Hello,

We fit and service sectional and rolling steel doors in warehouses and workshops. We need a wall-mounted electric operator that turns the door's counterbalanced shaft through a #50 roller chain and lets people raise the door by hand when the power is off. We expect to sell 2,000 a year, at a middle price.

It should give at least 45 N m at 35 to 50 rpm from a 115 V single-phase supply. Expect 30 cycles a day for ten years, each about 30 turns of the output, indoors in dust and without heating. Our smallest door sprocket has 12 teeth, a 1 in bore and a 1/4 in key. The door may be on either side of the operator. Our depots stock NEMA 56C face motors, so please use one.

Without handwheel and sprocket it must fit within 425 mm wide, 360 mm deep and 750 mm high, and weigh under 40 kg, as two people lift it onto four 3/8 in wall bolts.

The door must stay where it stops, also in a power cut. A person on the floor, on either side, must be able to change to hand drive with a cord pull under 100 N; a rough pull of 250 N must break nothing. Our chain handwheel has a 5/8 in bore and is driven by a 1/4 x 2 in cross pin. It must fit at either end and need no more than 6 N m. The motor must not be able to start meanwhile.

One fitter should be able to set the open and closed positions without tools, and the operator must still know them after a power cut in which the door was moved. Our photocells and receivers need 20 to 40 V DC. We will submit it to UL 325.

You can count on a general machine and sheet-metal shop with welding and finishing, and on the usual foundries, forges, moulders, extruders, powder-metal, spring, gear and electronics suppliers.

Regards

**Design reasoning**

**What the door asks of the shaft**

The chain sets the worst load. A 12-tooth #50 sprocket has a pitch radius of 30.7 mm. I rate the output at 52.7 N m, so the chain can pull 52.7/0.0307 = 1,720 N. I allow the sprocket's centre to lie up to 130 mm from the middle of the gearbox. Ten years at 30 cycles a day and 30 turns a cycle make about 3.3 million turns.

A 1/3 hp motor gives 249 W. With a worm drive at an estimated 67 %, that leaves 167 W, or 45 N m at 35 rpm: both limits at once and nothing in hand. I take 1/2 hp, 370 W at 1,725 rpm, which is 2.05 N m. Through 40:1 it gives 2.05 x 40 x 0.67 = 55 N m at 43 rpm.

**One worm stage, standing up**

Two equal belt or chain stages would need 6.3:1 each. With a 60 mm small pulley the large one is 380 mm across, deeper than the whole space, and it would run open in dust. A single worm stage does the job in an oil-filled case with 50 mm centres: module 2, one start, 40 teeth.

From the motor's top to the gearcase's base is 453 mm. Laid along the wall that breaks the 425 mm width; pointing out from the wall it breaks the 360 mm depth. So the motor stands upright on the gearcase, the brake and hand drive hang below, and the electric box covers the front. The output shaft runs across and comes out at both sides, for a door on either hand.

The worm shaft is hollow at the top and takes the 56C motor shaft directly, which saves the height of a coupling. It is case-hardened 16MnCr5 against a bought CuSn12 bronze wheel. The output shaft is C45 in two 6006 bearings. The nearer one carries about 4.4 kN from the chain and 0.7 kN from the wheel. With a rating of 13.2 kN its life is (13.2/5.1)³, or about 17 million turns.

The chain's pull also twists the gearcase on its wall bracket: 1,720 N x 0.130 m = 224 N m. Two 10 mm spring pins, 68 mm apart, take 3.3 kN each from this, so the four M6 screws need not hold it by friction. The bracket is 5 mm steel plate with four 11 mm holes on 127 by 133 mm.

**Holding the door, then letting it go**

The worm's lead angle is 5.7 degrees, too steep to trust it to hold under vibration. A bought spring-applied brake of 2 N m sits on the worm shaft. Even with no friction in the gears the door could put only 52.7/40 = 1.3 N m there. On a 15 mm seat the brake's keyway would bring the shaft close to its fatigue limit during hand hoisting, an estimated 132 MPa against 140, and a break there would free the door. So the seat is 17 mm, which gives 132 x (15/17)³ = 91 MPa; below it the shaft steps down to 15 mm for the pinion, at a sharp corner whose own stress must be calculated before release. The brake is ordered with a 17 mm bore. That leaves 1.2 mm of its hub over the keyway, which its maker must confirm.

A handwheel on the output shaft would need the full 52.7 N m, so hand drive goes through the worm. Bevel gears always in mesh would spin the handwheel at 860 rpm whenever the motor ran, so the pinion slides into mesh only when the cord is pulled. By hand the worm turns slowly, at an estimated 55 %, and needs 52.7/(40 x 0.55) = 2.4 N m. Bevels of 3:1 would ask 7.2 N m of the handwheel before their own losses; 1:1 would mean 600 handwheel turns for a 15-turn opening. I choose 36 teeth on the hoist shaft and 18 on the worm: 4.8 N m before losses, and 300 turns.

Separate controls for brake, gears and motor interlock could be worked in the wrong order. Instead, one cord swings one arm 45 degrees either way, and two rollers push one ramp down 9.7 mm. The order lies in the travel:

- After 0.4 mm the interlock switch opens.
- After 2.6 mm the bevel teeth begin to overlap. They are pointed, to find each other's gaps.
- After 7 mm, 4.4 mm further on, the ramp meets the washers on the brake's release studs.

The brake needs only 0.3 mm, so two caged springs absorb the rest of the stroke. They are preloaded to about 89 N each. With 41 N from the return spring the ramp then resists with 219 N. The cam's slope there is 11.4 mm per radian and the arm is 70 mm long, so the cord needs 219 x 11.4/70 = 36 N, or about 45 N with friction, still to be tested.

**Knowing where the door is**

Limit nuts on a threaded shaft would keep their place in a power cut, but the fitter would have to turn each nut between trial runs. I use a geared absolute sensor on a separate shaft, driven from the output by #25 chain, 38 teeth to 28. It follows the door when it is moved by hand, and the fitter stores both ends at the control board. A 20 V transformer, rectified, feeds the brake, relays and accessories. Photocell and edge circuits are to be measured, so that a cut wire stops the door from closing.

**Making 2,000 a year**

The gearcase, output covers and motor flange are sand-cast iron, machined where they seat something. Shafts are turned from bar and ground at the seats. The hoist shaft is plain ground bar with cross pins, so it needs no turned steps, and a 1/4 in pin at each end drives the handwheel. The bevels work only by hand, so I have them pressed and sintered; the teeth and the hub's slot then come from the tool. The ramp, with its curved lobes, is die-cast zinc.

The enclosures are galvanised sheet, laser cut and bent, 2 mm where they carry bearings or the box and 1.5 mm for the box and brake cover. Each bend has an inside radius of one thickness. Thread-cutting #10-32 screws go into 4.1 mm holes and save nuts. The box's cover is moulded in flame-retardant PC-ABS. Motor, brake, worm wheel, bearings, seals, chain, sprockets, sensor and switch are bought.

**Getting the wheel past the worm**

The worm shaft goes into the case first, then the lower seal, over a thin sleeve that keeps its lip off the brake's keyway, and then the motor flange. Wheel and worm overlap by 43 + 12 - 50 = 5 mm, so the wheel cannot slide straight in. The case is cored behind it to let it move back 5.5 mm, pass the worm and settle into mesh. The covers close the case, and the wall bracket and motor follow. Below go the brake enclosure, brake, release gear and pinion, then the hoist shaft, which is threaded through the bevel gear. Shims at its ends set the backlash. The limit drive, electric box, wiring and covers come last.

**Against the brief**

- Torque and speed: met by calculation, about 55 N m at 43 rpm; the worm's efficiency is to be tested.
- Life: the output bearings meet it by calculation; worm bearings, wheel, brake and motor duty are to be tested. At its step to 25.4 mm the output shaft carries 1,720 N x 0.075 m = 129 N m, or 80 MPa before the corner's notch; its fatigue life isn't shown and has to be worked out.
- Size: met as drawn, 374 x 321 x 667 mm within 425 x 360 x 750. Mass: met as drawn, 34 kg against 40. Both must be summed again with the missing parts.
- Motor, wall bolts and door sprocket on either side (25.38 mm shaft, 1/4 in key): met. The handwheel fits the 15.85 mm shaft and pin at either end, but the wall is 119 mm behind that shaft; the buyer must tell us the wheel's diameter. The door sprocket must sit no further out than 130 mm.
- Holding: met with the cord let go and the linings dry, 2 N m against 1.3; missed while the cord is pulled, and if the lower seal leaks. While the cord is pulled the brake is off, and the person on the hand chain must hold whatever the counterbalance does not. A two-way no-back brake between the hoist shaft and its bevel gear must hold the door whenever the hand chain is let go, with enough sprung play at the gear for the teeth to find their gaps. Its size and place have to be worked out; its drag and the bevels' meshing are to be tested.
- Cord: 45 N estimated. At 250 N the arm's twist gives about 84 MPa; the whole release is to be tested.
- Handwheel: 4.8 N m before the losses of bevels, seals and no-back brake, which must stay within 1.2 N m together; to be tested.
- Motor locked out: the switch opens before the teeth meet; its circuit is to be tested.
- Limits: kept through a power cut in principle, to be tested. Setting them without tools is missed: the control board lies behind the box's cover, which is held by a screw. The set buttons must move to a low-voltage keypad outside the box; the mains stays behind the screw. The keypad's place, its lead and its circuit on the board have to be worked out.
- Accessories: 26 to 34 V estimated, to be tested; this supply has no regulator. At 34 V the brake's 24 V coil would take 15 x (34/24)² = 30 W, so the board must hold its voltage down.
- Dust and cold: to be tested. Seals protect the worm and its wheel, but the electric box is not sealed; it needs a gasket and closed slots.
- UL 325: to be tested. Price: not costed.

Other weak spots stay open. There is no clutch, so a jam loads the gears until the controller sees the count stand still; their strength at the motor's stall torque is still to be calculated. The limit chain has no take-up and needs an idler. The lower oil seal has no weep hole, and the brake is below it. Oil there could let the door drop, so a slinger and a drain must lead it outside; their shape and room have to be worked out, and may add height. The drain plug is tight for a spanner and must move, and the hoist shaft must come out before the brake does. The hoist bearings line up only as well as the enclosure's welding jig; some may run stiff, so the jig needs a tolerance.

The no-back brake, the oil's way out and the keypad are not yet in the model that follows, nor are the release cord, its keeper and the limit drive's guards. Next, with all of these holding up its release:

1. Size and try the hand drive's brake.
2. Redraw the worm shaft's lower end with the oil's way out.
3. Lay out the keypad.

design.py (build123d, millimetres) builds the pieces and their assembly, and ends with product, the parts list, where each made piece names the folder of its shop programs. Its other words: bodies: what moves as one, the first standing still; joins: how the copies of a body hold; joints: a tree, each at 0 in the pose drawn; after: joints that move first; stops: copies that meet at the end of a range; couples: gears, screws, belts and cables; followers: pushed along until they touch; springs: their two ends; cables: drawn only; order: each copy with the way it comes from, and how far; show: about six seconds of the product at work; stands: false if it is held, hung or bolted down; mounted: what a wall, door or bench holds; comes_out: pulls right out; yearly: how many are made in a year; spec: the ratings, loads, sizes and flows of such a product. Part 1 of 3:

FILE: design.py
"""Gearhead hoist operator for commercial overhead doors."""

import math

from build123d import *


# The handwheel and its chain, the release cord and its keeper, the limit drive's guards and the mains wiring go on later

# Layout. Heights are measured from the worm's middle; the worm stands on x = y = 0.
WORM_Z = 296  # above the floor
CENTRES = 50  # worm to output shaft
MOTOR_FACE = 97
CASE_TOP, CASE_BASE, CASE_FRONT, CASE_BACK = 72, -82, -32, 114
HOIST_H = -207
BOX_BACK, BOX_MID = -117, -82
CHASSIS_T, PANEL_T = 2, 1.5  # the enclosures' sheet; every bend has a radius of one thickness
DRAFT = 1
M6_CLEAR, M6_COUNTERBORE, M4_CLEAR, MOTOR_BOLT_CLEAR = 6.6, 11, 4.5, 10.5
SCREW_D, SCREW_L, SCREW_PILOT, SCREW_CLEAR = 4.83, 9.5, 4.1, 5.5  # #10-32 thread-cutting screws, in holes of the #20 drill's size

# Motor, with a NEMA 56C face
MOTOR_D, MOTOR_L, MOTOR_SEAM = 165, 254, 48
MOTOR_BOSSES = [(66, 9.5), (43, 20)]
PILOT_D, PILOT_H, MOTOR_PCD, MOTOR_BOLT, MOTOR_BOLT_L = 114.3, 3, 149.2, 9.525, 22
MOTOR_SHAFT, MOTOR_SHAFT_L, MOTOR_KEY, MOTOR_KEY_L = 15.875, 52.4, 4.8, 35  # the key lies at the shaft's tip
ROTOR_D, ROTOR_FROM, ROTOR_L = 80, 90, 50
CAPACITOR_D, CAPACITOR_Y, CAPACITOR_FROM, CAPACITOR_TO = 50, -107, 94, 220

# Conduit, 1/2 in trade size
CONDUIT_D, CONDUIT_RIB, CONDUIT_BORE, CONDUIT_PITCH, CONDUIT_BEND = 22, 24, 17, 6.3, 36
CONDUIT_X, CONDUIT_SLANT = 86, (170, 72)
ELBOW_Y, ELBOW_H, ELBOW_L = -98, 238, 41
NIPPLE_D, NIPPLE_PITCH, KNOCKOUT, RING_T = 21, 1.814, 22.2, 3

# Worm gear
MODULE, WHEEL_TEETH, PRESSURE_ANGLE, BACKLASH = 2, 40, 20, 0.2
WHEEL_PD = MODULE * WHEEL_TEETH
WORM_PD, WORM_LEAD = 2 * CENTRES - WHEEL_PD, math.pi * MODULE
WORM_OD, WORM_ROOT = WORM_PD + 2 * MODULE, WORM_PD - 2.4 * MODULE
WORM_L, NECK_D, NECK_L, NECK_R = 46, 14, 12, 2.5
WORM_TIP = 1.4  # width of the thread's floor
WHEEL_OD, WHEEL_FACE, WHEEL_HUB, WHEEL_HUB_L, WHEEL_BORE = 86, 16, 54, 38, 35  # a stock wheel with a throat
WHEEL_KEY = (10, 8, 36, 5)  # DIN 6885: width, height, length, depth in the shaft
WHEEL_KEYWAY = 20.8

# Bearings and seals: bore, outside, width
BIG_BEARING, SMALL_BEARING = (30, 55, 13), (17, 40, 12)  # 6006 and 6203
BIG_SEAL, SMALL_SEAL = (30, 47, 7), (17, 30, 7)
UPPER_BEARING_H, LOWER_BEARING_H, OUTPUT_BEARING_X, END_PLAY = 53, -73, 25, 0.2
BIG_SEAT, SMALL_SEAT = BIG_BEARING[1] + 0.015, SMALL_BEARING[1] + 0.015  # H7: the outer rings slide in
BIG_STOP, SMALL_STOP, STOP_T = 41, 27, 4  # bores of the shoulders that the seals are pressed against
O_RING, O_GROOVE, O_DEPTH = 2, 2.65, 1.6
LEAD_IN, LEAD_IN_ANGLE = 1, 30  # at the mouths that an O-ring, a seal or a bearing passes
SEAL_DEPTH = BIG_SEAL[2] + LEAD_IN

# Reducer case. Its 0.2 litre of oil, filled at the breather, and the upper bearing's grease are left out
DRUM_D, DRUM_HALF, DRUM_BORE = 116, 45, 88
COLUMN_HALF, COLUMN_BACK, NECK_HALF = 35, 42, 44
FOOT_HALF, FOOT_H, FOOT_T, FOOT_R = 42, 62, 7, 8
EAR_HALF, EAR = 44, 19  # lugs at the base
TUNNEL_D, TUNNEL_FOOT, FUNNEL = 44, -58, 3.5  # cored round the worm; a funnel leads the lower bearing in
ROOM_SHIFT, ROOM_R, ROOM_HALF, ROOM_END = 5.5, 46, 22, 27.5  # cored behind the wheel, so that its throat can be lifted over the worm
CAST_STOCK, CAST_FILLET = 3, 3
HOLE_DEPTH = 16  # of the tapped holes
FLANGE_PCD = 70
BASE_HOLES = [(-37, -23), (37, -23), (-27, 34), (27, 34)]  # x, y
BASE_PIN, BASE_PINS = (4, 12, 8), [(-30, -27), (30, -27)]  # diameter, length, depth; they set the hoist to the worm
FRONT_HOLES = [(x, h) for x in (-27, 27) for h in (10, -40)]
FOOT_HOLES = [(x, h) for x in (-26, 26) for h in (-34, 34)]
FOOT_PIN, FOOT_PINS = (10, 20, 15), [(0, -34), (0, 34)]  # they take the twist of the door chain's pull
PLUG_D, PLUG_PITCH, DRAIN_AT = 12, 1.5, (9, -54)
BREATHER_AT = (-5, 43)

# Output covers and motor flange
COVER_D, COVER_T, COVER_PCD, COVER_SPIGOT = 114, 8, 101.6, 8
COVER_HUB = 68
FLANGE_D = 168.3  # 6-5/8 in, round the NEMA 56C bolt circle
FLANGE_T, FLANGE_HUB, FLANGE_RECESS, FLANGE_SCREW_SEAT = 10, 90, 4.5, 11
REGISTER_PLAY = 0.04

# Shafts: each step is a diameter and where it begins. Their ends keep the centre holes on which they are turned
WORM_STEPS = [(14.97, -196), (16.97, -107), (17.01, -88.5), (22, LOWER_BEARING_H + SMALL_BEARING[2]), (WORM_OD, -WORM_L / 2 - 4), (35, WORM_L / 2 + NECK_L), (30.01, UPPER_BEARING_H)]
WORM_END, QUILL_BORE, QUILL_DEPTH = 92.5, 15.9, 50  # takes the 56C shaft
QUILL_KEYWAY, QUILL_KEY_L, QUILL_RELIEF = 10.2, 45, (21, 4.15)  # the keyway runs out into the relief, past the end of the motor's key
WORM_FLAT, WORM_FLAT_TO = 6, -149
BRAKE_KEY, BRAKE_KEY_H, BRAKE_SEAT = (5, 5, 14, 3), -98, 17
OUTPUT_D, OUTPUT_END, OUTPUT_KEY, OUTPUT_CHAMFER = 25.38, 162, 6.35, 1.5  # takes a 1 in sprocket with a 1/4 in key
KEYSEAT_DEPTH, SPROCKET_KEYWAY = 3.58, 15.6  # ANSI B17.1: below the shaft's crown, and from the hub's axis
OUTPUT_STEPS = [(OUTPUT_D, -130), (30.01, -55), (34.98, -OUTPUT_BEARING_X), (40, -22.5), (34.98, -WHEEL_HUB_L / 2), (30.01, OUTPUT_BEARING_X), (OUTPUT_D, 55)]
OUTPUT_KEYWAYS = [(-140, -70), (75, 172)]
CIRCLIP_15, CIRCLIP_35 = (14.3, 1, 2.2, 3.6), (33, 1.5, 3.9, 5.6)  # DIN 471: groove, thickness, band, lug
E_RING_10, E_GROOVE = (10, 1.2, 20), 1.5  # DIN 6799: groove, thickness, outside; the groove's width
CHAMFER = 0.8

# Wall bracket, for four 3/8 in bolts
BRACKET_T, BRACKET_HALF, BRACKET_WEB, BRACKET_TOP, BRACKET_ARM, BRACKET_CUT = 5, 88, 47, 94, 47, 13
WALL_HOLE, WALL_PITCH, COUNTERSINK = 11, (127, 133), 13.44

# Brake enclosure and its cover
ENCLOSURE_HALF, ENCLOSURE_BACK, ENCLOSURE_BOTTOM = 95, 66.5, -283
LIP, ENCLOSURE_FLANGE = 20, (-278, -110)
ENCLOSURE_BOX_SCREWS = [(85, -122), (85, -268)]
ENCLOSURE_VENT = (43, 49, 12)
CORD_AT, CORD_BUSH, CORD_BORE = (-38, -155), (20, 27, 2, 9), 14  # hole, rim, its thickness, depth
BRAKE_COVER_BACK, BRAKE_COVER_BOTTOM, BRAKE_COVER_FLANGE = 70, -286.5, 19
BRAKE_COVER_SCREWS = [(58, -100), (42, -276), (-92, -276)]

# Hoist shaft: either end takes a 5/8 in handwheel
HOIST_D, HOIST_END, HOIST_PIN, HOIST_PIN_L, HOIST_PIN_X, HOIST_TURN = 15.85, 187, 6.4, 50.8, 115, -10
HOIST_BEARING = (15.875, 34.9, 11, 38.1, 1.6)  # bore, outside, width, flange, its thickness
HOIST_SEAT = HOIST_BEARING[1] - 0.01
HOIST_SHIMS, HOIST_SHIM_X = (16, 22, 1), ENCLOSURE_HALF + HOIST_BEARING[4] + 1  # leaves of 0.2 are moved from end to end to set the bevels' backlash
STOP_PIN = (3, 24)
STOP_PIN_X = HOIST_SHIM_X + HOIST_SHIMS[2] + 0.1 + STOP_PIN[0] / 2

# Bevel gears with pointed stub teeth, which find each other's gaps; lengths run from the cones' apex
PINION_TEETH, GEAR_TEETH, BEVEL_FACE = 18, 36, 12
BEVEL_ROOT, BEVEL_EAVES, BEVEL_TIP = -2.2, 1.3, 1.8  # from the pitch cone
PINION_FRONT, PINION_BACK, PINION_RIM, PINION_BORE, GEAR_RIM = 25, 46, 39.6, 15.1, 74
GEAR_FRONT, GEAR_BACK, GEAR_HUB, GEAR_END, GEAR_BORE = 14.5, 25, 32, 40, 15.95
GEAR_PIN, GEAR_PIN_L, GEAR_PIN_X = 5, 28, 37  # pressed into the bare shaft; it passes through the bearing's seat in the wall
GEAR_SLOT, GEAR_SLOT_DRAFT, GEAR_SLOT_R = 4.8, 6, 1  # across the hub's end, by its floor: the pin lies in it and takes torque and thrust
GEAR_SET, GEAR_SET_X = 5, 32.5  # a set screw keeps the gear on the pin

# Brake and release. The hub, the ramp's tube and forks, the thrust bearings and the bevels get lithium grease
BRAKE_D, BRAKE_L, BRAKE_PCD, BRAKE_BORE = 76, 37, 66, 25
BRAKE_FLANGE, BRAKE_DISC, BRAKE_PLATE, BRAKE_GAP, BRAKE_HUB_L = 5, 5.5, 4, 0.3, 17
BRAKE_TOP = CASE_BASE - CHASSIS_T
BRAKE_BACK = BRAKE_TOP - BRAKE_L
RELEASE_H = BRAKE_BACK - CHASSIS_T  # the release bracket's underside
GUIDE_X, GUIDE_W, GUIDE_END, GUIDE_PLAY = 45, 20, -160, 0.3  # its two legs, which keep the ramp from turning
SHOULDER_W, SHOULDER_END = 46, -133  # their shoulders stop the arm
ARM_THRUST, PINION_THRUST = (25, 42, 4), (15, 28, 4)  # AXK 2542 and AXK 1528 with their washers
ARM_T, ARM_W, ARM_DISC, ARM_L, ARM_EYE = 3, 28, 44, 70, 5
ARM_TOP = RELEASE_H - ARM_THRUST[2]
HUB_D, HUB_BORE, HUB_UP, HUB_DOWN, HUB_COLLAR, HUB_FLAT = 24.9, 20.2, 19, 15, 35, 17  # turns in the brake's bore; from the arm's top
CAM_ROLLER, CAM_SHIM, CAM_DROP = (4, 13, 5), (4, 7, 1), 10  # 624 bearings
CAM_TRACK, CAM_RISE, CAM_TURN = (18.5, 22.5), 10, 55  # the lift is a parabola, which levels out at that angle
SWING = math.degrees(math.atan2(GUIDE_X - CHASSIS_T, SHOULDER_W / 2) - math.asin(ARM_W / 2 / math.hypot(GUIDE_X - CHASSIS_T, SHOULDER_W / 2)))
STROKE = CAM_RISE * (1 - (1 - SWING / CAM_TURN)**2)
RAMP_T, RAMP_DISC, RAMP_TUBE, RAMP_TUBE_H, RAMP_BORE = 3, 52, 20, 35, 17
RAMP_FORK, RAMP_TAIL, RAMP_TAIL_W, RAMP_STUD_HOLE = 5, 51, 12, 9.5
RAMP_BASE = HOIST_H + PINION_BACK + STROKE + PINION_THRUST[2]
SPRING_D, SPRING_WIRE, SPRING_FREE, SPRING_SEAT = 19.5, 1.4, 31, -192
SPRING_L = HOIST_H + PINION_FRONT + STROKE - SPRING_SEAT
SHIM = (15, 21, 1)
STUDS, STUD_L, STUD_THREAD = [(BRAKE_PCD / 2, 0), (-BRAKE_PCD / 2, 0)], 99, 38
STUD_WASHER, LOCK_NUT_H, PICK_UP = (4.3, 12, 1), 5, 7  # the ramp meets a washer on each stud after that much of its stroke
STUD_SPRING_D, STUD_SPRING_FREE, STUD_SPRING_L = 8.5, 26.5, 20  # caged between two nuts, and stronger than the brake's springs: they take the rest of the stroke
STUD_WASHER_H = RAMP_BASE - PICK_UP
STUD_SPRING_H = STUD_WASHER_H - STUD_WASHER[2] - STUD_SPRING_L
SWITCH_REACH = 8  # from the switch's holes to the ramp at rest
SWITCH_Y, SWITCH_H, SWITCH_SLOT = 45, RAMP_BASE + RAMP_T + SWITCH_REACH, (5, 2.2)  # the switch is set in slots
LEAD_CLIPS = [(-55, 20), (0, -95)]  # under the enclosure's top

# Limit drive, #25 chain
CHAIN_PITCH, CHAIN_LINKS, ROLLER, LINK_H, LINK_GAP, LINK_T = 6.35, 76, 3.3, 6, 3.2, 0.76
BIG_TEETH, SMALL_TEETH, SPROCKET_T = 38, 28, 2.8
CHAIN_X, CHAIN_CENTRES, CHAIN_FALL = 92, 135.7, 15
BIG_HUB, SMALL_HUB, SPROCKET_HUB_L = 44, 27, 14
LIMIT_Y = CENTRES - CHAIN_CENTRES * math.cos(math.radians(CHAIN_FALL))
LIMIT_H = -CHAIN_CENTRES * math.sin(math.radians(CHAIN_FALL))
LIMIT_D, LIMIT_FROM, LIMIT_TO, LIMIT_FLAT, LIMIT_FLAT_FROM = 11.95, -86, 120, 4.5, 88
LIMIT_BUSH = (12.03, 14, 9, 20, 1)  # bore, outside, length, flange, its thickness; an E-ring keeps each in
LIMIT_HALF, LIMIT_BOTTOM, LIMIT_WEB_TOP = 79, -80, 23
LIMIT_TOP, LIMIT_TOP_Y, LIMIT_EAR_Y, LIMIT_EAR_TOP = 74, -51, -84, 91
LIMIT_WINDOW, LIMIT_COVER_SCREW, LIMIT_CABLE_AT = (-63, 57, 20), (-91, 83), (-102, 0)
LIMIT_BOX_SCREWS, LIMIT_TAB = [(90, 60), (90, -68)], 24
LIMIT_RING_X = LIMIT_HALF + LIMIT_BUSH[4] + 0.3
SENSOR_D, SENSOR_L, SENSOR_SCREWS, SENSOR_SET_Z = 50, 28, 38, 33

# Electric box; its own axes are across, up and forward from the middle of its back
BOX_W, BOX_H, BOX_D = 206, 420, 67
PLUG_AT, HOLE_PLUG = (130, 15), (13, 16.5, 1.5, 9.5)  # hole, head, its thickness, depth
SIDE_HOLES = [(148, 32, KNOCKOUT), (-161, 32, KNOCKOUT), (*PLUG_AT, HOLE_PLUG[0]), (118, 26, 5)]  # up, forward, diameter; the knockouts take the site's conduits
HINGE_UP, HINGE_SCREW_Z, HINGE_PILOT, HINGE_SLOT_Z, HINGE_SLOT = 126, 46, 3.3, 38, (6, 2)
CABLE_AT, CABLE_D, CABLE_GROMMET = (-37, 25), 5, (10, 7, 14)
CABLE_BEND = 17  # the limit cable, four plain cores, bears no less than 3 diameters
CLIP_AT, CLIP_REACH, CLIP_T, CLIP_AXIS = (42, 25), 10.5, 2.4, 3.71
CONDUIT_Z, TOP_SLOT = 42, (60, 22, 3)
LEADS_AT, LEADS_GROMMET = (0, -130), (12, 8, 16)
TRANSFORMER_AT, TRANSFORMER_FEET = (-25, 160), 72
EARTHS, CLINCH_HOLE = [(55, 170), (55, 145)], 5.4  # one for the motor's earth wire and one for the site's
LOCK_WASHER_T = 0.5
BOARD_W, BOARD_H, BOARD_T, BOARD_UP, STANDOFF_D, STANDOFF_L = 150, 190, 1.6, 5, 4.2, 10
BOARD_HOLES = [(x, y) for x in (-69, 69) for y in (-89, 0, 89)] + [(0, -89), (0, 0), (0, 89)]
MAINS_ROW, MAINS_PITCH, MOTOR_TERMINALS, PRIMARY_TERMINALS = 88, 7.5, 50, -42  # on the board, by pin 1
LOW_PITCH, FIELD_TERMINALS, BRAKE_TERMINALS, INTERLOCK_TERMINALS = 5, (-59.5, -88), (15, -88), (32, -88)
SECONDARY_TERMINALS, SENSOR_PLUG = (-68, 24), (69, -46)
FUSE_AT, FUSE_PEGS = (-49.5, 70.5), (10, 2.2)  # the holder's first pin; pitch and size of its four pegs
INSULATOR_T, INSULATOR_EDGE, INSULATOR_HOLE, BOARD_R = 0.5, 3, 5, 3

# Box cover; its own z runs forward from its rim
LID_W, LID_H, LID_D, LID_T, LID_R, LID_EDGE, LID_RIM = 214, 428, 21, 2.5, 8, 5, 63
PANEL_EDGE, PANEL_SLOPE, PANEL_DEPTH = 6, 2, 2
BROW_SAG, BROW_CREST, BROW_H = 17, 5, 3
GRIP_L, GRIP_BULGE = 100, 8
LATCH_X, LATCH_DISH, LATCH_SEAT, LATCH_SUNK, LATCH_W, LATCH_SCREW_Z = 93, 19, 11, 4.5, 18, 47
LATCH_BOSS, LATCH_WASHER, LATCH_TURNS = (9.5, 13.5, 5), (4, 8, 0.8), 2100  # a retaining washer rides in the boss and keeps the screw with the cover
LATCH_SEAT_Z = LID_RIM + LID_D - LATCH_SUNK
LATCH_TOP = LATCH_SEAT_Z - LID_T - LATCH_BOSS[2]
HINGE_L, HINGE_T, HINGE_KNUCKLE, HINGE_PAD, HINGE_Z, HINGE_SWING = 30, 1.2, 5, 0.5, 60, 192
HINGE_X = -LID_W / 2 - HINGE_PAD - HINGE_KNUCKLE / 2
RIVET_D, RIVET_Z, RIVET_PITCH, RIVET_GRIP = 3, 10, 18, 4.4

# Interlock switch and earth lugs, as sold
MICRO_L, MICRO_H, MICRO_T, MICRO_BELOW, MICRO_PITCH, MICRO_HOLE = 19.8, 10.2, 6.4, 2.9, 9.5, 2.35  # case and its holes
MICRO_PX, MICRO_PD, MICRO_FREE = -2.5, 2, 8.9  # plunger; it switches 0.5 in and may go in 1
MICRO_TX, MICRO_TERM_W, MICRO_TERM_L, MICRO_TERM_T, MICRO_EYE = [-8, 0.8, 8], 3.2, 6.4, 0.5, 1.6  # terminals
LUG_HOLE, LUG_B, LUG_T, LUG_F, LUG_H, LUG_BARREL, LUG_BARRELL, LUG_SLEEVE = 4.3, 8.5, 0.8, 7.8, 10.5, 4, 4.8, 4.9

UP, DOWN = (Align.CENTER, Align.CENTER, Align.MIN), (Align.CENTER, Align.CENTER, Align.MAX)
X, Y, Z = Vector(1, 0, 0), Vector(0, 1, 0), Vector(0, 0, 1)


def bolt_circle(pcd, count, start):
    return [(place.position.X, place.position.Y) for place in PolarLocations(pcd / 2, count, start).local_locations]


def block(xs, ys, zs):
    """A box between two values on each axis."""
    return Solid.make_box(*(abs(b - a) for a, b in (xs, ys, zs)), Plane((min(xs), min(ys), min(zs))))


def rod(d, start, way, length):
    return Solid.make_cylinder(d / 2, length, Plane(start, z_dir=way))


def turned(section):
    """A section of (radius, z) points, revolved about z."""
    with BuildPart() as piece:
        with BuildSketch(Plane.XZ):
            Polygon(*section, align=None)
        revolve(axis=Axis.Z)
    return piece.part


def shaft_outline(steps, end, ends=CHAMFER):
    """The (radius, z) points along a stepped shaft, with a chamfer on each outer corner."""
    points = []
    for k, (d, start) in enumerate(steps):
        before = steps[k - 1][0] if k else 0
        after, stop = steps[k + 1] if k + 1 < len(steps) else (0, end)
        lead, tail = (min(CHAMFER if other else ends, (d - other) / 4) for other in (before, after))
        points += [(d / 2 - lead, start), (d / 2, start + lead)] if lead > 0 else [(d / 2, start)]
        points += [(d / 2, stop - tail), (d / 2 - tail, stop)] if tail > 0 else [(d / 2, stop)]
    return points


def shaft(steps, end, ends=CHAMFER):
    return turned([(0, steps[0][1]), *shaft_outline(steps, end, ends), (0, end)])


def ring(bore, outside, start, length):
    return turned([(bore / 2, start), (outside / 2, start), (outside / 2, start + length), (bore / 2, start + length)])


def lead_in(d, mouth, way, angle=LEAD_IN_ANGLE):
    """The chamfer at the mouth of a bore."""
    return Solid.make_cone(d / 2 + LEAD_IN * math.tan(math.radians(angle)), d / 2, LEAD_IN, Plane(mouth, z_dir=way))


def keyway(d, width, depth, start, stop):
    """A round-ended slot on the +x side of a shaft."""
    with BuildPart() as slot:
        with BuildSketch(Plane.YZ.offset(d / 2 - depth)):
            with Locations((0, (start + stop) / 2)):
                SlotOverall(stop - start, width, rotation=90)
        extrude(amount=depth + 1)
    return slot.part

def bend(corner, u, v, run, t):
    """A square bend in sheet. Its sharp outer corner would run from corner along run, and its legs go along u and v."""
    with BuildPart() as piece:
        with BuildSketch(Plane(Vector(corner) + (u + v) * 2 * t, x_dir=-u, z_dir=u.cross(v))):
            Circle(2 * t)
            Circle(t, mode=Mode.SUBTRACT)
            Rectangle(2 * t, 2 * t, align=Align.MIN, mode=Mode.INTERSECT)
        extrude(amount=run.length, dir=run.normalized())
    return piece.part


def half_tooth(radius, pitch_r, thickness, pressure):
    """Half the angle that an involute tooth spans at a radius."""
    at = math.acos(min(1, pitch_r * math.cos(pressure) / radius))
    return thickness / 2 / pitch_r + math.tan(pressure) - pressure - math.tan(at) + at

# ---------------------------------------------------------------- reducer

def case_casting():
    """The case as it leaves the sand, parted on x = 0, with stock on its six faces."""
    front, base, top, foot = CASE_FRONT - CAST_STOCK, CASE_BASE - CAST_STOCK, CASE_TOP + CAST_STOCK, CASE_BACK - FOOT_T
    with BuildPart() as body:
        with BuildSketch(Plane.YZ):  # the wheel's drum
            with Locations((CENTRES, 0)):
                Circle(DRUM_D / 2)
        extrude(amount=DRUM_HALF + CAST_STOCK, taper=DRAFT, both=True)
        with BuildSketch(Plane.YZ):  # the worm's column
            Polygon((front, base), (COLUMN_BACK, base), (COLUMN_BACK, top), (front, top), align=None)
        extrude(amount=COLUMN_HALF, taper=DRAFT, both=True)
        with BuildSketch(Plane.YZ):
            with Locations((front, base)):
                Rectangle(EAR + CAST_STOCK, EAR + CAST_STOCK, align=Align.MIN)
        extrude(amount=EAR_HALF, taper=DRAFT, both=True)
        fillet([e for e in body.edges().filter_by(lambda e: abs(abs(e.center().X) - COLUMN_HALF) < 0.01)
                if front + 1 < e.center().Y < COLUMN_BACK - 1 and base + 1 < e.center().Z < top - 1], CAST_FILLET)
        with BuildSketch(Plane.YZ) as side:  # the foot and its neck
            with Locations((CENTRES, 0)):
                Rectangle(foot - CENTRES, 2 * NECK_HALF, align=(Align.MIN, Align.CENTER))
            with Locations((foot, 0)):
                Rectangle(FOOT_T + CAST_STOCK, 2 * FOOT_H, align=(Align.MIN, Align.CENTER))
            fillet([v for v in side.vertices() if v.X == foot and abs(v.Y) == NECK_HALF], CAST_FILLET)
        extrude(amount=FOOT_HALF, taper=DRAFT, both=True)
        fillet([e for e in body.edges() if abs(abs(e.center().X) - FOOT_HALF) < 0.01 and abs(e.center().Z) > FOOT_H - 2], FOOT_R)
    return body.part


CASE_M6 = {
    "right": (-X, [(DRUM_HALF, CENTRES + y, h) for y, h in bolt_circle(COVER_PCD, 6, 30)]),
    "left": (X, [(-DRUM_HALF, CENTRES + y, h) for y, h in bolt_circle(COVER_PCD, 6, 30)]),
    "top": (-Z, [(x, y, CASE_TOP) for x, y in bolt_circle(FLANGE_PCD, 4, 45)]),
    "base": (Z, [(x, y, CASE_BASE) for x, y in BASE_HOLES]),
    "front": (Y, [(x, CASE_FRONT, h) for x, h in FRONT_HOLES]),
    "foot": (-Y, [(x, CASE_BACK, h) for x, h in FOOT_HOLES]),
}


def wheel_room():
    side = [(ROOM_R - 0.5, ROOM_HALF), (ROOM_R - 8.5, ROOM_END), (0, ROOM_END)]
    with BuildPart() as room:
        with BuildSketch(Plane.XZ) as section:
            Polygon(*[(r, -z) for r, z in side[::-1]], (ROOM_R, 0), *side, align=None)
            fillet([v for v in section.vertices() if abs(v.Y) == ROOM_HALF], CAST_FILLET)
        revolve(axis=Axis.Z)
    return Pos(0, CENTRES + ROOM_SHIFT) * Rot(0, 90, 0) * room.part


def make_reducer_case():
    with BuildPart() as case:
        add(case_casting())
        add(block((-DRUM_HALF, DRUM_HALF), (CASE_FRONT, CASE_BACK), (CASE_BASE, CASE_TOP)), mode=Mode.INTERSECT)
        bores = [(SMALL_STOP, CASE_BASE), (SMALL_SEAT, LOWER_BEARING_H), (TUNNEL_D, TUNNEL_FOOT + FUNNEL), (BIG_SEAT, UPPER_BEARING_H - 1)]
        add([rod(d, Z * h, Z, CASE_TOP - h) for d, h in bores], mode=Mode.SUBTRACT)
        add([rod(SMALL_SEAL[1], Z * CASE_BASE, Z, SMALL_SEAL[2]), Solid.make_cone(SMALL_SEAT / 2, TUNNEL_D / 2, FUNNEL, Plane(Z * TUNNEL_FOOT))], mode=Mode.SUBTRACT)
        add([rod(DRUM_BORE, (-DRUM_HALF, CENTRES, 0), X, 2 * DRUM_HALF), wheel_room()], mode=Mode.SUBTRACT)
        add([lead_in(DRUM_BORE, (s * DRUM_HALF, CENTRES, 0), X * -s) for s in (-1, 1)], mode=Mode.SUBTRACT)
        add([lead_in(BIG_SEAT, Z * CASE_TOP, -Z), lead_in(SMALL_SEAL[1], Z * CASE_BASE, Z)], mode=Mode.SUBTRACT)
        add([rod(BASE_PIN[0], (x, y, CASE_BASE), Z, BASE_PIN[2] + 1) for x, y in BASE_PINS], mode=Mode.SUBTRACT)
        add([rod(FOOT_PIN[0], (x, CASE_BACK, h), -Y, FOOT_PIN[2] + 1) for x, h in FOOT_PINS], mode=Mode.SUBTRACT)
        add([rod(6, at, way, HOLE_DEPTH) for way, points in CASE_M6.values() for at in points], mode=Mode.SUBTRACT)
        add([rod(4, (x, y, CASE_BASE), Z, HOLE_DEPTH) for x, y in bolt_circle(BRAKE_PCD, 3, 90)], mode=Mode.SUBTRACT)
        add([rod(PLUG_D, (0, *DRAIN_AT), X, COLUMN_HALF), rod(PLUG_D, (0, *BREATHER_AT), -X, COLUMN_HALF)], mode=Mode.SUBTRACT)
    return case.part


COVER_NOSE = OUTPUT_BEARING_X - DRUM_HALF
COVER_SEAT = COVER_NOSE + BIG_BEARING[2] + END_PLAY / 2
COVER_STEPS = [(COVER_HUB, COVER_NOSE), (DRUM_BORE - REGISTER_PLAY, -COVER_SPIGOT), (COVER_D, 0)]
COVER_GROOVE = -COVER_SPIGOT / 2 - O_GROOVE / 2


def make_output_cover():
    with BuildPart() as cover:
        add(shaft(COVER_STEPS, COVER_T))
        Hole(BIG_STOP / 2)
        add([rod(BIG_SEAL[1], Z * COVER_T, -Z, SEAL_DEPTH), lead_in(BIG_SEAL[1], Z * COVER_T, -Z)], mode=Mode.SUBTRACT)
        add([rod(BIG_SEAT, Z * COVER_NOSE, Z, COVER_SEAT - COVER_NOSE), lead_in(BIG_SEAT, Z * COVER_NOSE, Z)], mode=Mode.SUBTRACT)
        add(rod(BIG_SEAL[1], Z * COVER_NOSE, Z, COVER_T - SEAL_DEPTH - STOP_T - COVER_NOSE), mode=Mode.SUBTRACT)
        add(ring(DRUM_BORE - 2 * O_DEPTH, DRUM_BORE, COVER_GROOVE, O_GROOVE), mode=Mode.SUBTRACT)
        with PolarLocations(COVER_PCD / 2, 6):
            Hole(M6_CLEAR / 2)
    return cover.part


FLANGE_NOSE = UPPER_BEARING_H + BIG_BEARING[2] + END_PLAY - MOTOR_FACE
FLANGE_STEPS = [(BIG_BEARING[1] - REGISTER_PLAY, FLANGE_NOSE), (FLANGE_HUB, CASE_TOP - MOTOR_FACE), (FLANGE_D, -FLANGE_T)]
FLANGE_GROOVE = FLANGE_NOSE + 1.8


def make_motor_flange():
    with BuildPart() as flange:
        add(shaft(FLANGE_STEPS, 0))
        Cylinder((PILOT_D + REGISTER_PLAY) / 2, FLANGE_RECESS, align=DOWN, mode=Mode.SUBTRACT)  # NEMA 56C pilot
        add(lead_in(PILOT_D + REGISTER_PLAY, (0, 0, 0), -Z), mode=Mode.SUBTRACT)
        Hole(BIG_STOP / 2)
        add([rod(BIG_SEAL[1], Z * -FLANGE_RECESS, -Z, SEAL_DEPTH), lead_in(BIG_SEAL[1], Z * -FLANGE_RECESS, -Z)], mode=Mode.SUBTRACT)
        add(rod(BIG_SEAL[1], Z * FLANGE_NOSE, Z, -FLANGE_RECESS - SEAL_DEPTH - STOP_T - FLANGE_NOSE), mode=Mode.SUBTRACT)
        add(ring(BIG_BEARING[1] - 2 * O_DEPTH, BIG_BEARING[1], FLANGE_GROOVE, O_GROOVE), mode=Mode.SUBTRACT)
        with PolarLocations(MOTOR_PCD / 2, 4, 45):
            Hole(MOTOR_BOLT_CLEAR / 2)
        with PolarLocations(FLANGE_PCD / 2, 4, 45):
            CounterBoreHole(M6_CLEAR / 2, M6_COUNTERBORE / 2, FLANGE_SCREW_SEAT)
    return flange.part


WORM_RING_H = SPRING_SEAT - SHIM[2] - CIRCLIP_15[1]
WORM_NECKS = [-WORM_L / 2 - NECK_L, WORM_L / 2]


def make_worm_shaft():
    flank = WORM_TIP / 2 + (WORM_OD + 1 - WORM_ROOT) / 2 * math.tan(math.radians(PRESSURE_ANGLE))
    first = -4.25 * WORM_LEAD  # a gap faces the wheel at the worm's middle
    with BuildPart() as turn:
        with BuildLine() as path:
            Helix(WORM_LEAD, WORM_LEAD, WORM_PD / 2)
        with BuildSketch(Plane.XZ):
            Polygon((WORM_ROOT / 2, -WORM_TIP / 2), (WORM_OD / 2 + 0.5, -flank), (WORM_OD / 2 + 0.5, flank), (WORM_ROOT / 2, WORM_TIP / 2), align=None)
        sweep(path=path.line, is_frenet=True)
    with BuildPart() as worm:
        add(shaft(WORM_STEPS, WORM_END))
        with BuildSketch(Plane.XZ):  # run-outs for the thread
            with Locations(*[(NECK_D / 2, h) for h in WORM_NECKS]):
                RectangleRounded(20, NECK_L, NECK_R, align=Align.MIN)
        revolve(axis=Axis.Z, mode=Mode.SUBTRACT)
        for k in range(9):
            add(Pos(0, 0, first + k * WORM_LEAD) * turn.part, mode=Mode.SUBTRACT)
        add([rod(QUILL_BORE, Z * WORM_END, -Z, QUILL_DEPTH), lead_in(QUILL_BORE, Z * WORM_END, -Z, 45)], mode=Mode.SUBTRACT)  # NEMA 56C shaft
        add(rod(QUILL_RELIEF[0], Z * (WORM_END - QUILL_KEY_L), -Z, QUILL_RELIEF[1]), mode=Mode.SUBTRACT)
        add(block((0, QUILL_KEYWAY), (-MOTOR_KEY / 2, MOTOR_KEY / 2), (WORM_END - QUILL_KEY_L, WORM_END)), mode=Mode.SUBTRACT)
        width, _, length, depth = BRAKE_KEY
        add(keyway(BRAKE_SEAT, width, depth, BRAKE_KEY_H - length / 2, BRAKE_KEY_H + length / 2), mode=Mode.SUBTRACT)
        add(block((WORM_FLAT, 8), (-8, 8), (WORM_STEPS[0][1], WORM_FLAT_TO)), mode=Mode.SUBTRACT)
        add(ring(CIRCLIP_15[0], 16, WORM_RING_H, CIRCLIP_15[1] + 0.1), mode=Mode.SUBTRACT)
    return worm.part


def wheel_flank(side, y, z):
    """The point of a wheel's flank that the worm's thread touches with its own point at y, z from its axis."""
    r, slope, rise = math.hypot(y, z), math.tan(math.radians(PRESSURE_ANGLE)), WORM_LEAD / math.tau
    along = side * (WORM_LEAD / 4 + BACKLASH / 2 - (r - WORM_PD / 2) * slope) + rise * math.atan2(z, y)
    touch = (y - WORM_PD / 2) / (side * slope * y / r + rise * z / r**2)
    return Vector(CENTRES - y, touch).rotate(Axis.Z, math.degrees((along - touch) / (WHEEL_PD / 2)))


def make_worm_wheel():
    with BuildPart() as gap:
        for z in [(WHEEL_FACE + 1) * k / 6 for k in range(-3, 4)]:
            root, tip = math.sqrt((WORM_PD - WORM_ROOT / 2)**2 - z**2), CENTRES - WHEEL_OD / 2 + 0.2
            one, other = ([wheel_flank(side, root + (tip - root) * k / 3, z) for k in range(4)] for side in (1, -1))
            with BuildSketch(Plane.XY.offset(z)):
                with BuildLine():
                    Spline(*one)
                    Line(one[-1], other[-1])
                    Spline(*other[::-1])
                    ThreePointArc(other[0], (one[0] + other[0]).normalized() * (CENTRES - root), one[0])
                make_face()
        loft()
    with BuildPart() as wheel:
        add(shaft([(WHEEL_HUB, -WHEEL_HUB_L / 2), (WHEEL_OD, -WHEEL_FACE / 2), (WHEEL_HUB, WHEEL_FACE / 2)], WHEEL_HUB_L / 2))
        Torus(CENTRES, WORM_PD / 2 - MODULE, mode=Mode.SUBTRACT)  # the throat
        with PolarLocations(0, WHEEL_TEETH, 180 / WHEEL_TEETH):
            add(gap.part, mode=Mode.SUBTRACT)
        Hole(WHEEL_BORE / 2)
        Box(WHEEL_KEYWAY, WHEEL_KEY[0], WHEEL_HUB_L, align=(Align.MIN, Align.CENTER, Align.CENTER), mode=Mode.SUBTRACT)
    return wheel.part


def make_output_shaft():
    with BuildPart() as output:
        add(shaft(OUTPUT_STEPS, OUTPUT_END, OUTPUT_CHAMFER))
        width, _, length, depth = WHEEL_KEY
        add(keyway(WHEEL_BORE, width, depth, -length / 2, length / 2), mode=Mode.SUBTRACT)
        add([keyway(25.4, OUTPUT_KEY, KEYSEAT_DEPTH, *span) for span in OUTPUT_KEYWAYS], mode=Mode.SUBTRACT)
        add(ring(CIRCLIP_35[0], 40, WHEEL_HUB_L / 2, CIRCLIP_35[1] + 0.1), mode=Mode.SUBTRACT)
    return output.part


def make_wall_bracket():
    side = []
    for top in (BRACKET_TOP - WALL_PITCH[1], BRACKET_TOP):
        low = top - BRACKET_ARM
        side += [(BRACKET_WEB, low), (BRACKET_HALF - BRACKET_CUT, low), (BRACKET_HALF, low + BRACKET_CUT), (BRACKET_HALF, top), (BRACKET_WEB, top)]
    with BuildPart() as bracket:
        with BuildSketch() as plate:
            Polygon(*side[1:-1], *[(-x, y) for x, y in side[-2:0:-1]], align=None)
            fillet(plate.vertices(), BRACKET_T / 2)
            with GridLocations(*WALL_PITCH, 2, 2):
                Circle(WALL_HOLE / 2, mode=Mode.SUBTRACT)
            with Locations(*FOOT_PINS):
                Circle(FOOT_PIN[0] / 2, mode=Mode.SUBTRACT)
        extrude(amount=BRACKET_T)
        with Locations(Plane.XY.rotated((180, 0, 0))):
            with Locations(*FOOT_HOLES):
                CounterSinkHole(M6_CLEAR / 2, COUNTERSINK / 2, counter_sink_angle=90)
    return bracket.part


# ---------------------------------------------------------------- brake enclosure and hoist

def enclosure_wall(side, top):
    """A side wall, with the flange that the electric box is screwed to."""
    t, x = CHASSIS_T, side * ENCLOSURE_HALF
    low, high = ENCLOSURE_FLANGE
    with BuildPart() as wall:
        add(block((x, x - side * t), (BOX_BACK + 2 * t, ENCLOSURE_BACK), (ENCLOSURE_BOTTOM, top)))
        add(bend((x, BOX_BACK, low), Y, X * -side, Z * (high - low), t))
        add(block((x - side * 2 * t, x - side * LIP), (BOX_BACK, BOX_BACK + t), ENCLOSURE_FLANGE))
        holes = [(0, HOIST_H, HOIST_SEAT), (*CORD_AT, CORD_BUSH[0]), *[(*at, SCREW_PILOT) for at in BRAKE_COVER_SCREWS]]
        add([rod(d, (x, y, h), X * -side, t) for y, h, d in holes], mode=Mode.SUBTRACT)
        add([rod(SCREW_PILOT, (side * across, BOX_BACK, h), Y, t) for across, h in ENCLOSURE_BOX_SCREWS], mode=Mode.SUBTRACT)
    return wall.part


def make_brake_enclosure():
    t, front = CHASSIS_T, BOX_BACK + 2 * CHASSIS_T
    left, lip_l = t - ENCLOSURE_HALF, ENCLOSURE_BACK - LIP - front
    with BuildPart() as enclosure:
        add(block((left + 2 * t, ENCLOSURE_HALF - 2 * t), (front, ENCLOSURE_BACK), (BRAKE_TOP, CASE_BASE)))
        add(bend((ENCLOSURE_HALF, front, CASE_BASE), -X, -Z, Y * (ENCLOSURE_BACK - front), t))
        add(enclosure_wall(1, CASE_BASE - 2 * t))
        add(bend((left, front, CASE_BASE), X, -Z, Y * lip_l, t))  # a lip to which the left wall is spot welded
        add(block((left, left + t), (front, front + lip_l), (CASE_BASE - 2 * t, CASE_BASE - LIP)))
        holes = [(0, 0, BRAKE_BORE), ENCLOSURE_VENT, *[(*at, M6_CLEAR + 0.4) for at in BASE_HOLES], *[(*at, 5) for at in bolt_circle(BRAKE_PCD, 3, 90)]]
        holes += [(x - CLIP_REACH, y, SCREW_PILOT) for x, y in LEAD_CLIPS] + [(*BASE_PINS[0], BASE_PIN[0] + 0.1)]
        add([rod(d, (x, y, BRAKE_TOP), Z, t) for x, y, d in holes], mode=Mode.SUBTRACT)
        with BuildSketch(Plane.XY.offset(BRAKE_TOP)):
            with Locations(BASE_PINS[1]):
                SlotOverall(BASE_PIN[0] + 0.7, BASE_PIN[0] + 0.1)
        extrude(amount=t, mode=Mode.SUBTRACT)
    return enclosure.part


def make_left_wall():
    return enclosure_wall(-1, BRAKE_TOP)


def make_brake_cover():
    t, back, bottom, front = PANEL_T, BRAKE_COVER_BACK, BRAKE_COVER_BOTTOM, BOX_BACK + 2
    half, low = ENCLOSURE_HALF - t, BRAKE_COVER_BOTTOM + BRAKE_COVER_FLANGE + 0.5
    with BuildPart() as cover:
        add(block((-half, half), (back - t, back), (bottom + 2 * t, CASE_BASE)))
        add(bend((-half, back, bottom), -Y, Z, X * 2 * half, t))
        add(block((-half, half), (front, back - 2 * t), (bottom, bottom + t)))
        for side in (-1, 1):
            x = side * (ENCLOSURE_HALF + t)
            add(bend((x, back, low), X * -side, -Y, Z * (CASE_BASE - low), t))
            add(block((x, x - side * t), (back - BRAKE_COVER_FLANGE, back - 2 * t), (low, CASE_BASE)))
            add(bend((x, front, bottom), X * -side, Z, Y * (back - 3 * t - front), t))
            add(block((x, x - side * t), (front, back - 3 * t), (bottom + 2 * t, bottom + BRAKE_COVER_FLANGE)))
            add([rod(SCREW_CLEAR, (x, y, h), X * -side, t) for y, h in BRAKE_COVER_SCREWS], mode=Mode.SUBTRACT)
    return cover.part


HOIST_STEPS = [(HOIST_D, -HOIST_END)]
HOIST_HOLES = [(GEAR_PIN, GEAR_PIN_X)] + [(d, side * x) for d, x in ((HOIST_PIN, HOIST_PIN_X), (STOP_PIN[0], STOP_PIN_X)) for side in (1, -1)]
HOIST_CHAMFER = 0.4


def make_hoist_shaft():
    with BuildPart() as hoist:
        add(shaft(HOIST_STEPS, HOIST_END, HOIST_CHAMFER))
        add([rod(d, (-HOIST_D, 0, z), X, 2 * HOIST_D) for d, z in HOIST_HOLES], mode=Mode.SUBTRACT)
    return hoist.part

def bevel_teeth(teeth, mate, front, back, rim):
    """A straight bevel gear with its apex at the origin and its body along +z; a gap faces +x."""
    cone, pressure = math.atan2(teeth, mate), math.radians(PRESSURE_ANGLE)
    along, out = Vector(math.sin(cone), 0, math.cos(cone)), Vector(math.cos(cone), 0, -math.sin(cone))
    length, r = MODULE * math.hypot(teeth, mate) / 2, MODULE * teeth / 2 / math.cos(cone)
    heel = along * length + out * BEVEL_TIP
    toe = heel * (1 - BEVEL_FACE / length)
    tooth = [(r + up, half_tooth(r + up, r, math.pi * MODULE / 2 - BACKLASH, pressure)) for up in (BEVEL_ROOT, 0, BEVEL_EAVES)]
    tooth += [(r + BEVEL_TIP + up, 0.05 / r) for up in (0.1, 1)]
    flank = [Vector(radius, 0).rotate(Axis.Z, math.degrees(math.pi * MODULE / 2 / r - half)) - X * r for radius, half in tooth]
    flank[0].Y -= 0.25  # the gap narrows to its root, so that it leaves the die
    with BuildPart() as gap:
        for size in (0.6, 1.3):
            with BuildSketch(Plane(along * length * size, x_dir=out, z_dir=along)):
                with BuildLine():
                    one, other = ([(p.X * size, side * p.Y * size) for p in flank] for side in (1, -1))
                    ThreePointArc(*one[:3])
                    Polyline(*one[2:], *other[:1:-1])
                    ThreePointArc(*other[:3])
                    Line(other[0], one[0])
                make_face()
        loft(ruled=True)
    nose = [(heel.X * front / heel.Z, front)] if front > toe.Z else []
    with BuildPart() as gear:
        face = [(toe.X - 1.2, front), (toe.X, toe.Z)] if teeth > mate else nose
        add(turned([(0, front), *face, (0.96 * heel.X, 0.96 * heel.Z), (rim / 2, back), (0, back)]))  # the back cone has draft
        with PolarLocations(0, teeth):
            add(gap.part, mode=Mode.SUBTRACT)
    return gear.part


def pinion_bore():
    with BuildSketch() as bore:
        Circle(PINION_BORE / 2)
        split(bisect_by=Plane.YZ.offset(WORM_FLAT + 0.12), keep=Keep.BOTTOM)
    return bore.sketch


def make_bevel_pinion():
    with BuildPart() as pinion:
        add(bevel_teeth(PINION_TEETH, GEAR_TEETH, PINION_FRONT, PINION_BACK, PINION_RIM), rotation=(0, 0, 180 / PINION_TEETH))
        extrude(pinion_bore(), amount=PINION_BACK, mode=Mode.SUBTRACT)
    return pinion.part


def gear_slot():
    floor = GEAR_PIN_X - GEAR_PIN / 2
    mouth = GEAR_SLOT / 2 + (GEAR_END - floor) * math.tan(math.radians(GEAR_SLOT_DRAFT))
    with BuildPart() as slot:
        with BuildSketch(Plane.YZ) as section:
            Polygon((-GEAR_SLOT / 2, floor), (GEAR_SLOT / 2, floor), (mouth, GEAR_END), (-mouth, GEAR_END), align=None)
            fillet(section.vertices().group_by(Axis.Y)[0], GEAR_SLOT_R)
        extrude(amount=GEAR_HUB, both=True)
    return slot.part


def make_bevel_gear():
    with BuildPart() as gear:
        add(bevel_teeth(GEAR_TEETH, PINION_TEETH, GEAR_FRONT, GEAR_BACK, GEAR_RIM))
        add(rod(GEAR_HUB, Z * GEAR_BACK, Z, GEAR_END - GEAR_BACK))
        add(rod(GEAR_BORE, (0, 0, 0), Z, GEAR_END), mode=Mode.SUBTRACT)
        add([gear_slot(), rod(GEAR_SET, Z * GEAR_SET_X, Y, GEAR_HUB)], mode=Mode.SUBTRACT)
    return gear.part


def make_release_bracket():
    t, back, half = CHASSIS_T, SWITCH_Y, MICRO_L / 2 + 1
    drop = SWITCH_H - RELEASE_H
    with BuildPart() as bracket:
        with BuildSketch() as plate:
            Circle(BRAKE_PCD / 2 + 7)
            Rectangle(2 * half, back - 2 * t, align=(Align.CENTER, Align.MIN))
            Rectangle(2 * (GUIDE_X - 2 * t), SHOULDER_W)
            Circle(BRAKE_BORE / 2 + 0.3, mode=Mode.SUBTRACT)
            with Locations(*bolt_circle(BRAKE_PCD, 3, 90), *STUDS):
                Circle(M4_CLEAR / 2, mode=Mode.SUBTRACT)
        extrude(amount=t)
        add(bend((-half, back, t), -Y, -Z, X * 2 * half, t))
        add(block((-half, half), (back - t, back), (-t, drop - 6)))
        with BuildSketch(Plane.XZ.offset(-back)):
            with Locations((-MICRO_PITCH / 2, drop), (MICRO_PITCH / 2, drop)):
                SlotOverall(*SWITCH_SLOT, rotation=90)
        extrude(amount=t, mode=Mode.SUBTRACT)
        for side in (-1, 1):
            add(bend((side * GUIDE_X, -SHOULDER_W / 2, t), X * -side, -Z, Y * SHOULDER_W, t))
            add([block((side * GUIDE_X, side * (GUIDE_X - t)), (-w / 2, w / 2), (-t, end - RELEASE_H)) for w, end in ((SHOULDER_W, SHOULDER_END), (GUIDE_W, GUIDE_END))])
    return bracket.part


def make_release_arm():
    t, eye = ARM_T, CORD_AT[1] - ARM_TOP
    with BuildPart() as arm:
        with BuildSketch():
            Circle(ARM_DISC / 2)
            Rectangle(ARM_W, ARM_L - 2 * t, align=(Align.CENTER, Align.MAX))
            Circle(BRAKE_BORE / 2, mode=Mode.SUBTRACT)
        extrude(amount=-t)
        add(bend((-ARM_W / 2, -ARM_L, 0), Y, -Z, X * ARM_W, t))
        with BuildSketch(Plane((0, -ARM_L, eye), x_dir=X, z_dir=-Y)):  # the tab for the cord
            Circle(ARM_W / 2)
            Rectangle(ARM_W, -eye - 2 * t, align=(Align.CENTER, Align.MIN))
            Circle(ARM_EYE / 2, mode=Mode.SUBTRACT)
        extrude(amount=-t)
    return arm.part


HUB_STEPS = [(HUB_COLLAR, -HUB_DOWN), (HUB_D, -ARM_T)]


def make_release_hub():
    with BuildPart() as hub:
        add(shaft(HUB_STEPS, HUB_UP))
        Hole(HUB_BORE / 2)
        Box(2 * HUB_FLAT, 2 * HUB_COLLAR, 2 * HUB_UP, mode=Mode.INTERSECT)
        add(rod(4, (-HUB_FLAT, 0, -CAM_DROP), X, 2 * HUB_FLAT), mode=Mode.SUBTRACT)
    return hub.part


def cam_section(angle):
    """A lobe's section, with draft, under the line where the roller touches it at that angle from a valley."""
    left = 1 - angle / CAM_TURN
    centre, rate = ARM_TOP - CAM_DROP - RAMP_BASE + CAM_RISE * (1 - left**2), 2 * CAM_RISE * left / math.radians(CAM_TURN)
    inner, outer = ((Vector(r, 0, centre) + Vector(0, rate, -r).normalized() * CAM_ROLLER[1] / 2).rotate(Axis.Z, angle) for r in CAM_TRACK)
    lean = Vector(outer.X - inner.X, outer.Y - inner.Y).normalized() * math.tan(math.radians(2 * DRAFT))
    return Face(Wire.make_polygon([inner, outer, outer + (lean - Z) * (outer.Z - 1), inner - (lean + Z) * (inner.Z - 1)]))


def make_release_ramp():
    tube, bore = RAMP_TUBE / 2, RAMP_BORE / 2
    with BuildPart() as lobe:
        loft([cam_section(angle) for angle in range(-5, CAM_TURN + 1, 5)])
        mirror(about=Plane.YZ)
        revolve(cam_section(CAM_TURN), Axis.Z, 180 - 2 * CAM_TURN)
    with BuildPart() as ramp:
        with BuildSketch() as plate:
            Circle(RAMP_DISC / 2)
            Rectangle(2 * (GUIDE_X + 3), GUIDE_W + 2 * RAMP_FORK)
            Rectangle(RAMP_TAIL_W, 2 * RAMP_TAIL)  # either end holds the interlock switch shut
            with Locations(*bolt_circle(2 * GUIDE_X + 2, 2, 0)):
                Rectangle(8, GUIDE_W + 2 * GUIDE_PLAY, mode=Mode.SUBTRACT)
            fillet(plate.vertices(), 0.8)
            Circle(tube - 1, mode=Mode.SUBTRACT)
            with Locations(*STUDS):
                Circle(RAMP_STUD_HOLE / 2, mode=Mode.SUBTRACT)
        extrude(amount=RAMP_T, taper=3 * DRAFT)
        add(turned([(bore, 0), (tube, 0), (tube - 0.35, RAMP_TUBE_H), (bore - 0.35, RAMP_TUBE_H)]))
        fillet([e for e in ramp.edges().filter_by(GeomType.CIRCLE) if e.is_closed and abs(e.arc_center.Z - RAMP_T) < 0.01 and e.radius > bore], 0.4)
        with PolarLocations(0, 2):
            add(lobe.part)
    return ramp.part


def make_release_spring():
    return ring(SPRING_D - 2 * SPRING_WIRE, SPRING_D, 0, SPRING_L)


def make_stud_spring():
    return ring(STUD_SPRING_D - 2 * SPRING_WIRE, STUD_SPRING_D, 0, STUD_SPRING_L)


# ---------------------------------------------------------------- limits

def make_limit_enclosure():
    t, front, back = CHASSIS_T, BOX_BACK + 2 * CHASSIS_T, CASE_FRONT - 2 * CHASSIS_T
    with BuildPart() as enclosure:
        add(block((2 * t - LIMIT_HALF, LIMIT_HALF - 2 * t), (CASE_FRONT - t, CASE_FRONT), (LIMIT_BOTTOM, LIMIT_WEB_TOP)))
        add([rod(M6_CLEAR + 0.4, (x, CASE_FRONT, h), -Y, t) for x, h in FRONT_HOLES], mode=Mode.SUBTRACT)
        for side in (-1, 1):
            x = side * LIMIT_HALF
            add(bend((x, CASE_FRONT, LIMIT_BOTTOM), X * -side, -Y, Z * (LIMIT_WEB_TOP - LIMIT_BOTTOM), t))
            with BuildSketch(Plane.YZ.offset(x)) as cheek:
                top = [(LIMIT_EAR_Y, LIMIT_TOP), (LIMIT_EAR_Y, LIMIT_EAR_TOP), (front, LIMIT_EAR_TOP)] if side > 0 else [(front, LIMIT_TOP)]
                Polygon((front, LIMIT_BOTTOM), (back, LIMIT_BOTTOM), (back, LIMIT_WEB_TOP), (LIMIT_TOP_Y, LIMIT_TOP), *top, align=None)
                fillet([v for v in cheek.vertices() if v.X > front + 1 and v.Y > LIMIT_WEB_TOP + 1], t)
                holes = [LIMIT_WINDOW, (LIMIT_Y, LIMIT_H, LIMIT_BUSH[1] + 0.1)]
                if side > 0:
                    holes += [(*LIMIT_CABLE_AT, LEADS_GROMMET[0]), (*LIMIT_COVER_SCREW, SCREW_PILOT)]
                else:
                    holes += [(LIMIT_Y, LIMIT_H + s * SENSOR_SCREWS / 2, M4_CLEAR) for s in (-1, 1)]
                for y, h, d in holes:
                    with Locations((y, h)):
                        Circle(d / 2, mode=Mode.SUBTRACT)
            extrude(amount=t, dir=X * -side)
            for across, h in LIMIT_BOX_SCREWS:
                add(bend((x - side * t, BOX_BACK, h - LIMIT_TAB / 2), Y, X * side, Z * LIMIT_TAB, t))
                add(block((x + side * t, x + side * LIP), (BOX_BACK, BOX_BACK + t), (h - LIMIT_TAB / 2, h + LIMIT_TAB / 2)))
                add(rod(SCREW_PILOT, (side * across, BOX_BACK, h), Y, t), mode=Mode.SUBTRACT)
    return enclosure.part


LIMIT_STEPS = [(LIMIT_D, LIMIT_FROM)]


def make_limit_shaft():
    with BuildPart() as limit:
        add(shaft(LIMIT_STEPS, LIMIT_TO))
        add([ring(E_RING_10[0], 20, z, E_GROOVE) for z in (LIMIT_RING_X, -LIMIT_RING_X - E_GROOVE)], mode=Mode.SUBTRACT)
        add(block((-LIMIT_D, -LIMIT_FLAT), (-LIMIT_D, LIMIT_D), (LIMIT_FLAT_FROM, LIMIT_TO)), mode=Mode.SUBTRACT)
    return limit.part


def pitch_radius(teeth):
    return CHAIN_PITCH / 2 / math.sin(math.pi / teeth)


def chain_pins():
    """The pins, a pitch apart, round the output sprocket at the origin and the limit sprocket."""
    r1, r2 = pitch_radius(BIG_TEETH), pitch_radius(SMALL_TEETH)
    a = math.asin((r1 - r2) / CHAIN_CENTRES)
    wrap = SMALL_TEETH * (0.5 - a / math.pi)
    run = (CHAIN_LINKS - wrap - BIG_TEETH * (0.5 + a / math.pi)) / 2
    step = CHAIN_CENTRES * math.cos(a) / run  # the chain has 0.9 of slack; its runs are drawn straight
    pins = []
    for s in range(CHAIN_LINKS):
        if s < run:
            pins.append(Vector(r1 * math.sin(a), r1 * math.cos(a)) + Vector(math.cos(a), -math.sin(a)) * s * step)
        elif s < run + wrap:
            pins.append(X * CHAIN_CENTRES + (Y * r2).rotate(Axis.Z, -math.degrees(a) - (s - run) * 360 / SMALL_TEETH))
        elif s < 2 * run + wrap:
            pins.append(Vector(CHAIN_CENTRES + r2 * math.sin(a), -r2 * math.cos(a)) - Vector(math.cos(a), math.sin(a)) * (s - run - wrap) * step)
        else:
            pins.append((Y * -r1).rotate(Axis.Z, math.degrees(a) - (s - 2 * run - wrap) * 360 / BIG_TEETH))
    return [pin.rotate(Axis.Z, CHAIN_FALL - 90) for pin in pins]
